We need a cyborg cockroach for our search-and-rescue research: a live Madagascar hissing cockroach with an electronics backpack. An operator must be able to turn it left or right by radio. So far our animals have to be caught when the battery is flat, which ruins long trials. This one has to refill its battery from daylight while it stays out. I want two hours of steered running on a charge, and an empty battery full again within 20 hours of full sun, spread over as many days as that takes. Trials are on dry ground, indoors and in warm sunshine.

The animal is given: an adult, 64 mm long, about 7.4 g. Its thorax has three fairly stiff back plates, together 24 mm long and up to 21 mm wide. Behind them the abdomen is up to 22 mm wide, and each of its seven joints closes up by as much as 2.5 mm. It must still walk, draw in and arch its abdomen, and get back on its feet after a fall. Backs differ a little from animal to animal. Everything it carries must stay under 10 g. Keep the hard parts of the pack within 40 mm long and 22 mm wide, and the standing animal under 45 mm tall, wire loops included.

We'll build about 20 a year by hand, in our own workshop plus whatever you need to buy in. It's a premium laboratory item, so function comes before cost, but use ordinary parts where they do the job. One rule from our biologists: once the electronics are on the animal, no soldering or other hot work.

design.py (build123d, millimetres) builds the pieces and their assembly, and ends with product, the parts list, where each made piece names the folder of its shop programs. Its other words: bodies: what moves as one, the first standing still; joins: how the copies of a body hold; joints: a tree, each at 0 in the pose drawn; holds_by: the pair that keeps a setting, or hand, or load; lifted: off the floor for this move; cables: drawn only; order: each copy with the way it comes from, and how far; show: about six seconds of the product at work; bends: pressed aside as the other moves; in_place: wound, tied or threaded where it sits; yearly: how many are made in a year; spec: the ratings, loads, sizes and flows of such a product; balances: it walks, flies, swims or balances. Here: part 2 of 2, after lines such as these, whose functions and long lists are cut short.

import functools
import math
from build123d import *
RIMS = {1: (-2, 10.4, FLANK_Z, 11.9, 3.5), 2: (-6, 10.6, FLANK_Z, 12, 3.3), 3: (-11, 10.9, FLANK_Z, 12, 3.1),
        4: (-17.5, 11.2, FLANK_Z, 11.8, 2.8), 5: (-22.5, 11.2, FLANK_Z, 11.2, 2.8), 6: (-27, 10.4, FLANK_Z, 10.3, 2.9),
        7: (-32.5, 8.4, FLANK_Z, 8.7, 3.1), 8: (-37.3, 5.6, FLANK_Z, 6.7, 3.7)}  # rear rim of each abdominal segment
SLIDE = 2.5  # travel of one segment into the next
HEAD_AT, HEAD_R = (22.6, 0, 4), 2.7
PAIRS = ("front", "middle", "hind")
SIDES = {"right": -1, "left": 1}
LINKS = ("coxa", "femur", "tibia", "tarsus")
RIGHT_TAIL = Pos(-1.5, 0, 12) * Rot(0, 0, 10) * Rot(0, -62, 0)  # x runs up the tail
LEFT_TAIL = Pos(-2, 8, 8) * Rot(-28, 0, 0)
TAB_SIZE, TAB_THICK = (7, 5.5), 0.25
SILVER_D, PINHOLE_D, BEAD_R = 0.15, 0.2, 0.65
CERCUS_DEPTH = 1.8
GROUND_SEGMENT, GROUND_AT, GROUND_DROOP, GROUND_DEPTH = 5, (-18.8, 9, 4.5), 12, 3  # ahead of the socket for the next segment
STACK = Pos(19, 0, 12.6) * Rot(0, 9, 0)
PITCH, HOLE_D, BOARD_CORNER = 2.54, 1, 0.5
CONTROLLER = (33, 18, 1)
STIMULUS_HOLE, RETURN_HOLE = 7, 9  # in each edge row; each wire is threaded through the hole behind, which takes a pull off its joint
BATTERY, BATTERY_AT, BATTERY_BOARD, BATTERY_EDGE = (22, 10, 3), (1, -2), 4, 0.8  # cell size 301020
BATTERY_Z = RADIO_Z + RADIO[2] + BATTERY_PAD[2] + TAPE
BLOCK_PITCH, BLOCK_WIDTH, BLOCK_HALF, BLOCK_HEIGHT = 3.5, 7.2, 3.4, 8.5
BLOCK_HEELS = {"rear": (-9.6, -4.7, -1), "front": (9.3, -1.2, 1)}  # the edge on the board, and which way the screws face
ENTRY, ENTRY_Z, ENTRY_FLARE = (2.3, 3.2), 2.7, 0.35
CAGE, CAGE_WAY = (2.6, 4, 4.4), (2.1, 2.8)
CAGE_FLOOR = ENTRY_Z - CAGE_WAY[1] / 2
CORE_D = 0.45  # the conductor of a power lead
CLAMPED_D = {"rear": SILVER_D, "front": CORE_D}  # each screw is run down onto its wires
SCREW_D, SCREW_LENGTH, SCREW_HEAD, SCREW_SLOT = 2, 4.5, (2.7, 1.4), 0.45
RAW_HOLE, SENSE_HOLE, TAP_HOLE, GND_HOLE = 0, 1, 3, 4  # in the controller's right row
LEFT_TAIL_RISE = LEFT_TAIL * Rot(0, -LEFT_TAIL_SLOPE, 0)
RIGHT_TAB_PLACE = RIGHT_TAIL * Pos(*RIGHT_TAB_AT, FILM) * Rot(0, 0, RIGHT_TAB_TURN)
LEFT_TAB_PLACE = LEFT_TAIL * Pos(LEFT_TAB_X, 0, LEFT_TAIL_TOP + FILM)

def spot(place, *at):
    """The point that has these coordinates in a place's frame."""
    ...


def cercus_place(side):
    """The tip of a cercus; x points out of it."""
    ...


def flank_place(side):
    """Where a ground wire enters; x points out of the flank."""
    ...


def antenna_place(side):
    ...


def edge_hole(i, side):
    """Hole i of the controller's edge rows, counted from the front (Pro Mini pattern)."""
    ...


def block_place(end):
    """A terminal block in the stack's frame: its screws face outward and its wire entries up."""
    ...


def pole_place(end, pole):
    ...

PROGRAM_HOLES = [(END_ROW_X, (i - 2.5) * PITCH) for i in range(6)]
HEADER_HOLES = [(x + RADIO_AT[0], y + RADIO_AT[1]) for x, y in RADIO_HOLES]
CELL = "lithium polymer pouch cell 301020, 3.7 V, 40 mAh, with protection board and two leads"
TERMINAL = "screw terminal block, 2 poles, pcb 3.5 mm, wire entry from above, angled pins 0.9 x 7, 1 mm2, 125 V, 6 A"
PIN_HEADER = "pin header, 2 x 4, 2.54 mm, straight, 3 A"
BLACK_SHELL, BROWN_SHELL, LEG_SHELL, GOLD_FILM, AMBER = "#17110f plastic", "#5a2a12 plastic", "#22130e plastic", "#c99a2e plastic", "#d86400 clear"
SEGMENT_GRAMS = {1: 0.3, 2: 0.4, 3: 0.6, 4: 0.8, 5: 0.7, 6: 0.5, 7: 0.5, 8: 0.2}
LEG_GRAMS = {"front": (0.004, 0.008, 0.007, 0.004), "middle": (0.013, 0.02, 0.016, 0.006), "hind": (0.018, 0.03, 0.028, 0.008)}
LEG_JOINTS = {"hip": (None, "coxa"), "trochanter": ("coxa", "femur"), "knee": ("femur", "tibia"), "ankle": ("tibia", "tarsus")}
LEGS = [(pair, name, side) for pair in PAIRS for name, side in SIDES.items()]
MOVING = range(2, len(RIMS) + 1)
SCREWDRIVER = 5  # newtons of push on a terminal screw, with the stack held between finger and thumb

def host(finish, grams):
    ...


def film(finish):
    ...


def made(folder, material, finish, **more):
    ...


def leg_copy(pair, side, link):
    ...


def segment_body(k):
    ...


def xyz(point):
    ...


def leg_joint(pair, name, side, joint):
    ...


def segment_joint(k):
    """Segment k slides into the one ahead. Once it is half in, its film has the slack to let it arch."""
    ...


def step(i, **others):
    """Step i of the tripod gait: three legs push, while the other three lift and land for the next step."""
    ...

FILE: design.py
def cable(d, finish, points, start, end, last_body="thorax", own=1, tips=(0, 0)):
    """A smooth run through points that leaves along start and arrives along end, with a straight tip before and after it.
    Its last own points ride on last_body."""
    points = [Vector(p) for p in points]
    ways = [Vector(start), *((b - a).normalized() + (c - b).normalized() for a, b, c in zip(points, points[1:], points[2:])), Vector(end)]
    run = [(last_body if i >= len(points) - own else "thorax", p, w.normalized()) for i, (p, w) in enumerate(zip(points, ways))]
    head, tail = ([(body, p + w * reach, w)] * bool(reach) for (body, p, w), reach in ((run[0], -tips[0]), (run[-1], tips[1])))
    return {"d": d, "finish": finish, "through": [[body, xyz(p), xyz(w)] for body, p, w in (*head, *run, *tail)]}


def on_stack(*points):
    return [spot(STACK, *p) for p in points]


def entry(end, pole, out, aside=0):
    """A point level with the wires on the floor of a terminal's cage: out from the screw's axis, and to one side."""
    return spot(STACK * pole_place(end, pole), aside * POWER_D / 2, -out, CAGE_FLOOR + CLAMPED_D[end] / 2)


def stripped_end(pole, aside):
    """The conductor of a power lead. The two of each pole lie side by side under the screw, without solder, so that it frees either."""
    points = [entry("front", pole, STRIPPED, aside), *(entry("front", pole, out, aside * CORE_D / POWER_D) for out in (0, -TIP))]
    return cable(CORE_D, TINNED, points, INTO["front"], INTO["front"])


def solar_wire(tab, aside, pole, *run):
    """From under a contact tab to a screw of the rear block."""
    return cable(SILVER_D, SILVER, [spot(tab, TAB_SIZE[0] / 2, aside, SILVER_D / 2), *run, entry("rear", pole, BLOCK_HALF)],
                 Plane(tab).x_dir, INTO["rear"], tips=(TAB_SIZE[0] - TIP, BLOCK_HALF + TIP))


def electrode(hole, side, run, place, depth, k, own=1):
    """Soldered in an edge hole of the controller, threaded down through the next, and led through a bead of resin into segment k."""
    (x, y), (anchor, _), top = edge_hole(hole, side), edge_hole(hole + 1, side), CONTROLLER[2]
    threaded = cable(SILVER_D, SILVER, on_stack((x, y, top), (x - PITCH / 2, y, top + PITCH / 2), (anchor, y, top)), UP, -UP, tips=(top, 0))
    free = cable(SILVER_D, SILVER, [*on_stack((anchor, y, 0), (anchor, y + side * PITCH / 2, -PITCH / 2)), *run, spot(place, BEAD_R)], -UP, -Plane(place).x_dir,
                 segment_body(k), own, (0, BEAD_R + depth))
    return free | {"through": threaded["through"] + free["through"]}


AHEAD, LEFT, UP = Plane(STACK).x_dir, Plane(STACK).y_dir, Plane(STACK).z_dir
INTO = {end: Plane(STACK * block_place(end)).y_dir for end in BLOCK_HEELS}
POWER_D = 1.2
STRIPPED, TIP = 2.2, 1.5  # bare length before and past a screw's axis
RAW_END = (*edge_hole(RAW_HOLE, -1), 0)
RAW_BEND = 2.2
RAW_TURN = (RAW_END[0], RAW_END[1] - RAW_BEND, -RAW_BEND)
RED, BLACK, SILVER, TINNED = "#c8141e plastic", "black plastic", "silver", "tin"
BATTERY_FRONT, BATTERY_MIDDLE = BATTERY_AT[0] + BATTERY[0] / 2, BATTERY_Z + BATTERY[2] / 2

# Rails and their runs
#   Solar, 0.95 V, about 14 mA in full sun: module's tails, contact tabs, two silver wires, rear terminal block, converter, which charges
#     at 2.6 mA up to 4.2 V, and stops while the cell is over 45 C.
#   Battery, 3.1 to 4.2 V, 20 mA: the front terminal block joins the converter's output, the battery's leads, and the red and black leads
#     to RAW and GND of the controller. They are clamped without solder, and both boards bear a reversed pair.
#   3.3 V, 20 mA while the radio listens, which it does for 5 ms in each 20 ms of steering: the controller's regulator feeds its chip
#     and, through the pin header, the radio. The base station switches both to
#     standby (0.15 mA, the radio listening 2 ms in each second), as the controller does by itself under 3.4 V; full sun then fills the
#     cell in 16 hours. Under 3.1 V a supervisor switches the regulator off.
#   Stimulus, 3.3 V, 50 Hz, 0.3 mA at most: outputs D5 and D3, each through a blocking capacitor, to the right and left cercus, and back
#     from the fifth segment.
# There are no motors, brakes, encoders or sensors: the animal's muscles do the walking, and the stimulus only steers it.
CABLES = [
    # Leads from the front block to the controller, and from the battery to the front block
    cable(POWER_D, RED, [entry("front", 1, STRIPPED, 1), *on_stack((5.5, -6.3, 22), (1, -11, 19), (0.7, -13, 10), (5.9, -14.8, 3.7), (11.2, -14.2, -0.5), RAW_TURN)], -INTO["front"], LEFT),
    cable(CORE_D, TINNED, on_stack(RAW_TURN, RAW_END), LEFT, UP, tips=(0, CONTROLLER[2])),
    cable(POWER_D, BLACK, [entry("front", -1, STRIPPED, 1), *on_stack((7.3, -2.8, 23.1), (6.3, -7.8, 23.1), (6, -11.2, 17.1), (7.5, -11.9, 9), (14.3, -7.2, 4.2), (*PROGRAM_HOLES[0], CONTROLLER[2]))], -INTO["front"], -UP),
    cable(CORE_D, TINNED, on_stack((*PROGRAM_HOLES[0], CONTROLLER[2]), (*PROGRAM_HOLES[0], 0)), -UP, -UP),
    cable(POWER_D, RED, [*on_stack((BATTERY_FRONT, -4, BATTERY_MIDDLE), (17.9, -4, 10.2), (21.2, -5.3, 16.1), (16.3, -6, 23.9), (10.2, -4.2, 23.3)), entry("front", 1, STRIPPED, -1)], AHEAD, INTO["front"]),
    cable(POWER_D, BLACK, [*on_stack((BATTERY_FRONT, -0.5, BATTERY_MIDDLE), (18.1, -0.8, 9.8), (21.4, -0.3, 17.3), (16.3, -2.4, 24), (10.1, -0.4, 23)), entry("front", -1, STRIPPED, -1)], AHEAD, INTO["front"]),
    *(stripped_end(pole, aside) for pole in (-1, 1) for aside in (-1, 1)),
    # Silver wires, coated except at their tips: two from the module, two to the cerci, two back from the flanks
    solar_wire(RIGHT_TAB_PLACE, -1.5, -1, (7.8, -12.3, 25.9), (10.4, -11.7, 29.7), (6.5, -10.1, 33.5), (8.1, -6.8, 35.7), (13.9, -5.5, 38.4)),
    solar_wire(LEFT_TAB_PLACE, 0, 1, (11.5, 11, 23.6), (18.7, 11, 36.8), (16.9, 10.5, 39.2), (11.1, 0.9, 38.5)),
    electrode(STIMULUS_HOLE, -1, [(8.9, -12.4, 12), (4, -17.3, 9.9), (-3.9, -20.7, 8.3), (-15.4, -20.7, 5.6), (-24.8, -20.9, 2.8), (-32.6, -13.2, 3), (-39.2, -7.6, 2.8)],
              cercus_place(-1), CERCUS_DEPTH, len(RIMS), 2),
    electrode(STIMULUS_HOLE, 1, [(7.5, 13.5, 11.7), (4, 17.5, 14.5), (-5.3, 19.5, 18), (-12.1, 25.5, 18), (-19.4, 27.6, 17), (-26.7, 26.4, 15), (-34, 20.9, 9), (-39.5, 9, 3.2)],
              cercus_place(1), CERCUS_DEPTH, len(RIMS), 2),
    electrode(RETURN_HOLE, -1, [(4.5, -12, 11.5), (1.1, -17.1, 9.5), (-5.1, -18.2, 6.5), (-12, -16, 5), (-17.5, -15, 3.9), (-18.8, -12.6, 3.6)],
              flank_place(-1), GROUND_DEPTH, GROUND_SEGMENT, 3),
    electrode(RETURN_HOLE, 1, [(4.5, 14, 12.5), (2.2, 20.6, 21), (-1.5, 26.3, 21), (-7.6, 28.1, 19), (-15.5, 22.5, 13), (-18.6, 15.4, 6.5), (-18.8, 12.9, 3.6)],
              flank_place(1), GROUND_DEPTH, GROUND_SEGMENT, 3),
]

LEG_COPIES = [leg_copy(pair, side, link) for pair, _, side in LEGS for link in LINKS]
HOST_COPIES = ["Pronotum-1", "Mesonotum-1", "Metanotum-1", "Head-1", "Antenna-1", "Antenna-2", *(f"Abdominal segment {k}-1" for k in RIMS), *LEG_COPIES]
FOLDING = [(f"{name} {k}-1", k) for name in ("Free band", "Cell strip") for k in MOVING]
MODULE_COPIES = [*(f"Bonded band {k}-1" for k in RIMS), *(copy for copy, _ in FOLDING), "Rear film margin-1", "Right film tail-1", "Left film tail-1"]
HEADER_PINS = [f"Header pin-{n}" for n, _ in enumerate(HEADER_HOLES, 1)]
FROM_ABOVE = {"from": xyz(UP), "travel": 25}


def terminal_copies(n):
    return [f"Terminal housing-{n}", *(f"Terminal {part}-{2 * n - i}" for part in ("clamp", "screw") for i in (1, 0))]


product = {
    "name": "Rechargeable cyborg cockroach",
    "yearly": 20,
    "pieces": {
        "Pronotum": host(BLACK_SHELL, 0.8), "Mesonotum": host(BLACK_SHELL, 1), "Metanotum": host(BLACK_SHELL, 1.1),
        "Head": host(BLACK_SHELL, 0.15), "Antenna": host(LEG_SHELL, 0.003),
        **{f"Abdominal segment {k}": host(BROWN_SHELL, SEGMENT_GRAMS[k]) for k in RIMS},
        **{f"{pair.title()} {link}": host(LEG_SHELL, grams) for pair in PAIRS for link, grams in zip(LINKS, LEG_GRAMS[pair])},
        **{f"Bonded band {k}": film(GOLD_FILM) for k in RIMS},
        **{f"Free band {k}": film(GOLD_FILM) for k in MOVING},
        **{f"Cell strip {k}": film("#141e2c plastic") for k in MOVING},
        "Right film tail": film(GOLD_FILM), "Left film tail": film(GOLD_FILM), "Rear film margin": film("#4a6f86 plastic"),
        "Right backing tape": made("right_backing", "PET", "#a8560c plastic", flexible=True),
        "Left backing tape": made("left_backing", "PET", "#c9a818 plastic", flexible=True),
        "Wrap": made("wrap", "PET", AMBER, flexible=True),
        "Cell tape": made("cell_tape", "PET", "clear", flexible=True),  # polyester tape, which is laid on cold
        "Contact tab": made("contact_tab", "fabric", "#d2b08a plastic"),  # conductive adhesive tape, which presses the wire onto the tail's gold pad
        "Saddle": made("saddle", "resin", "clear"),  # elastic resin, 50 Shore A
        "Mounting tape": made("mounting_tape", "foam", "white plastic"),
        "Radio pad": made("radio_pad", "ABS", "black plastic"),  # all three pads are hard, with transfer tape on both faces
        "Battery pad": made("battery_pad", "ABS", "black plastic"),
        "Converter pad": made("converter_pad", "ABS", "white plastic"),
        "Controller board": made("controller_board", "FR4", "#123a78 plastic"),
        "Radio board": made("radio_board", "FR4", "black plastic"),
        "Converter board": made("converter_board", "FR4", "#1c6b40 plastic"),
        "Header body": {"bought": PIN_HEADER, "material": "PA6-GF30 V0", "finish": "black plastic", "grams": 0.16},
        "Header pin": {"bought": PIN_HEADER, "material": "brass", "finish": "tin", "grams": 0.02},
        "Crystal": {"bought": "quartz crystal 16 MHz, HC-49/SD", "material": "steel can", "finish": "nickel", "grams": 0.45},
        "Inductor": {"bought": "shielded inductor 4018, 10 uH, 1 A", "material": "ferrite", "finish": "#26242a plastic", "grams": 0.1},
        "Trimmer": {"bought": "trimmer 3 mm, surface mount, 100 kohm", "material": "ceramic", "finish": "#e4ded2 plastic", "grams": 0.03},
        "Battery cell": {"bought": CELL, "material": "cell in aluminium foil", "finish": "aluminium", "grams": 1.1},
        "Battery head": {"bought": CELL, "material": "polyimide tape over a board", "finish": "#e0b020 plastic", "grams": 0.2},
        "Terminal housing": {"bought": TERMINAL, "material": "PA66 V0", "finish": "#0a84dc plastic", "grams": 0.27},
        "Terminal clamp": {"bought": TERMINAL, "material": "brass", "finish": "nickel", "grams": 0.2,
                           "threads": [{"male": False, "d": SCREW_D, "pitch": 0.4, "from": [0, 0, ENTRY_Z + CAGE[2] / 2], "to": [0, 0, ENTRY_Z + CAGE_WAY[1] / 2]}]},
        "Terminal screw": {"bought": TERMINAL, "material": "steel", "finish": "zinc steel", "grams": 0.14,
                           "threads": [{"male": True, "d": SCREW_D, "pitch": 0.4, "from": [0, 0, SCREW_LENGTH], "to": [0, 0, 0]}]},
        "Terminal bedding": {"bought": "two-part epoxy resin paste, non-sagging, one drop", "material": "resin", "finish": "clear", "grams": 0.05},
        "Setting resistor": {"bought": "carbon film resistor 0204, 100 kohm, 0.16 W", "material": "ceramic", "finish": "#d9a070 paint", "grams": 0.04},
        "Upper divider resistor": {"bought": "carbon film resistor 0204, 1 Mohm, 0.16 W, leads formed to 5.08", "material": "ceramic", "finish": "#e2cfae paint", "grams": 0.04},
        "Lower divider resistor": {"bought": "carbon film resistor 0204, 1 Mohm, 0.16 W", "material": "ceramic", "finish": "#e2cfae paint", "grams": 0.04},
        **{name: {"bought": "UV-curing resin, one drop", "material": "resin", "finish": "clear", "grams": 0.001} for name in ("Cercus bead", "Right flank bead", "Left flank bead")},
    },
    "bodies": {
        "thorax": ["Pronotum-1", "Mesonotum-1", "Metanotum-1", "Abdominal segment 1-1"],  # they flex a little under the soft saddle
        "head": ["Head-1"], "right antenna": ["Antenna-1"], "left antenna": ["Antenna-2"],
        **{segment_body(k): [f"Abdominal segment {k}-1", *(f"{name} {k}-1" for name in ("Bonded band", "Free band", "Cell strip")),
                             *{GROUND_SEGMENT: ["Right flank bead-1", "Left flank bead-1"], len(RIMS): ["Cercus bead-1", "Cercus bead-2", "Rear film margin-1"]}.get(k, [])] for k in MOVING},
        **{f"{name} {pair} {link}": [leg_copy(pair, side, link)] for pair, name, side in LEGS for link in LINKS},
    },
    "joins": [
        *(["Saddle-1", plate, "glue"] for plate in ("Pronotum-1", "Mesonotum-1", "Metanotum-1")),
        ["Mounting tape-1", "Saddle-1", "glue"], ["Mounting tape-1", "Controller board-1", "glue"],
        *([pin, board, "solder"] for pin in HEADER_PINS for board in ("Controller board-1", "Radio board-1")),
        *(["Radio pad-1", board, "glue"] for board in ("Controller board-1", "Radio board-1")),
        *([f"Battery pad-{n}", other, "glue"] for n in (1, 2) for other in ("Radio board-1", "Cell tape-1")),
        *(["Cell tape-1", other, "glue"] for other in ("Battery cell-1", "Battery head-1", "Converter pad-1")),
        ["Converter pad-1", "Converter board-1", "glue"],
        *(["Wrap-1", other, "glue"] for other in ("Controller board-1", "Converter board-1", "Inductor-1", "Radio board-1", "Crystal-1")),
        *([f"Terminal bedding-{n}", other, "glue"] for n in (1, 2) for other in (f"Terminal housing-{n}", "Converter board-1")),
        *([f"Terminal clamp-{n}", "Converter board-1", "solder"] for n in (1, 2, 3, 4)),
        *([part, "Converter board-1", "solder"] for part in ("Setting resistor-1", "Inductor-1", "Trimmer-1")),
        ["Crystal-1", "Radio board-1", "solder"],
        ["Upper divider resistor-1", "Controller board-1", "solder"], ["Lower divider resistor-1", "Controller board-1", "solder"],
        *([f"Bonded band {k}-1", f"Abdominal segment {k}-1", "glue"] for k in RIMS),
        ["Right backing tape-1", "Right film tail-1", "glue"], ["Left backing tape-1", "Left film tail-1", "glue"],
        ["Contact tab-1", "Right film tail-1", "glue"], ["Contact tab-2", "Left film tail-1", "glue"],
        *([f"Cercus bead-{n}", f"Abdominal segment {len(RIMS)}-1", "glue"] for n in (1, 2)),
        *([f"{name} flank bead-1", f"Abdominal segment {GROUND_SEGMENT}-1", "glue"] for name in ("Right", "Left")),
    ],
    # Muscles move and hold every joint, not friction between the two shells named; hips, neck and antennae have more than one axis
    "joints": [
        *(leg_joint(*leg, joint) for leg in LEGS for joint in LEG_JOINTS),
        {"name": "neck", "type": "hinge", "on": "thorax", "moves": "head", "at": list(HEAD_AT), "axis": [0, -1, 0], "range": [-20, 25], "holds_by": ["Head-1", "Pronotum-1"],
         "lifted": True},  # it stands up on its front legs to tuck its head under
        *({"name": f"{name} antenna", "type": "hinge", "on": "head", "moves": f"{name} antenna", "at": xyz(antenna_place(side).position),
           "axis": [0, 0, -side], "range": [-60, 55], "holds_by": [f"Antenna-{n}", "Head-1"]} for n, (name, side) in enumerate(SIDES.items(), 1)),
        *(segment_joint(k) for k in MOVING),
    ],
    "balances": True,
    "bends": [[copy, f"Bonded band {k - 1}-1"] for copy, k in FOLDING],  # the film is one sheet: a free band is fast at both ends and arches between them
    "cables": CABLES,
    "order": [
        {"put": HOST_COPIES},
        {"put": ["Saddle-1"], **FROM_ABOVE},
        {"put": ["Mounting tape-1"], **FROM_ABOVE},
        {"group": "converter", "steps": [
            {"put": ["Converter board-1"]},
            {"put": ["Inductor-1", "Trimmer-1", "Setting resistor-1"], **FROM_ABOVE},
            {"put": terminal_copies(1), **FROM_ABOVE},
            {"put": terminal_copies(2), **FROM_ABOVE},
            {"put": ["Terminal bedding-1", "Terminal bedding-2"], "in_place": "poured"}]},
        {"group": "radio", "steps": [{"put": ["Radio board-1"]}, {"put": ["Crystal-1"], **FROM_ABOVE}]},
        {"group": "battery", "steps": [{"put": ["Battery cell-1", "Battery head-1"]}, {"put": ["Cell tape-1"], "in_place": "wound"}]},
        {"group": "stack", "steps": [
            {"put": ["Controller board-1"]},
            {"put": ["Lower divider resistor-1"], **FROM_ABOVE},
            {"put": ["Upper divider resistor-1"], **FROM_ABOVE},
            {"put": ["Header body-1", *HEADER_PINS], **FROM_ABOVE},
            {"put": ["Radio pad-1"], **FROM_ABOVE},
            {"put": ["@radio"], **FROM_ABOVE},
            {"put": ["Battery pad-1", "Battery pad-2"], **FROM_ABOVE},
            {"put": ["@battery"], **FROM_ABOVE},
            {"put": ["Converter pad-1"], **FROM_ABOVE},
            {"put": ["@converter"], **FROM_ABOVE},
            {"put": ["Wrap-1"], "in_place": "wound"}]},
        {"put": ["@stack"], **FROM_ABOVE},
        {"put": ["Cercus bead-1", "Cercus bead-2", "Right flank bead-1", "Left flank bead-1"], "in_place": "poured"},
        {"group": "module", "steps": [
            {"put": MODULE_COPIES},
            {"put": ["Right backing tape-1"], "from": xyz(Plane(RIGHT_TAIL).z_dir), "travel": 25},
            {"put": ["Left backing tape-1"], "from": xyz(-Plane(LEFT_TAIL_RISE).z_dir), "travel": 15}]},
        {"put": ["@module"], "from": [-1, 0, 1], "travel": 40},
        {"put": ["Contact tab-1"], "from": xyz(Plane(RIGHT_TAIL).z_dir), "travel": 40},
        {"put": ["Contact tab-2"], "from": xyz(Plane(LEFT_TAIL).z_dir), "travel": 25},
    ],
    "show": [
        *step(0, right_antenna=10), *step(1, right_antenna=15, left_antenna=-20), *step(2, right_antenna=-5, left_antenna=15), *step(3, right_antenna=0, left_antenna=0),
        {"light": True, "seconds": 0.3},
        *step(4, neck=6), *step(5, right_antenna=20), *step(6, neck=0), *step(7, right_antenna=0),
        {"move": {f"{segment_body(k)}.{way}": value for k in MOVING for way, value in (("slide", 0.6 * SLIDE), ("turn", 2))}, "seconds": 0.7},
        {"move": {f"{segment_body(k)}.{way}": 0 for k in MOVING for way in ("slide", "turn")}, "seconds": 0.7},
    ],
    "spec": {"grams": 16, "volts": 3.7, "watts": 0.0733, "run_hours": 2,
             "loads": [{"on": f"Terminal housing-{n}", "newtons": SCREWDRIVER, "way": xyz(-Plane(STACK * block_place(end)).z_dir)} for n, end in enumerate(BLOCK_HEELS, 1)]},
}
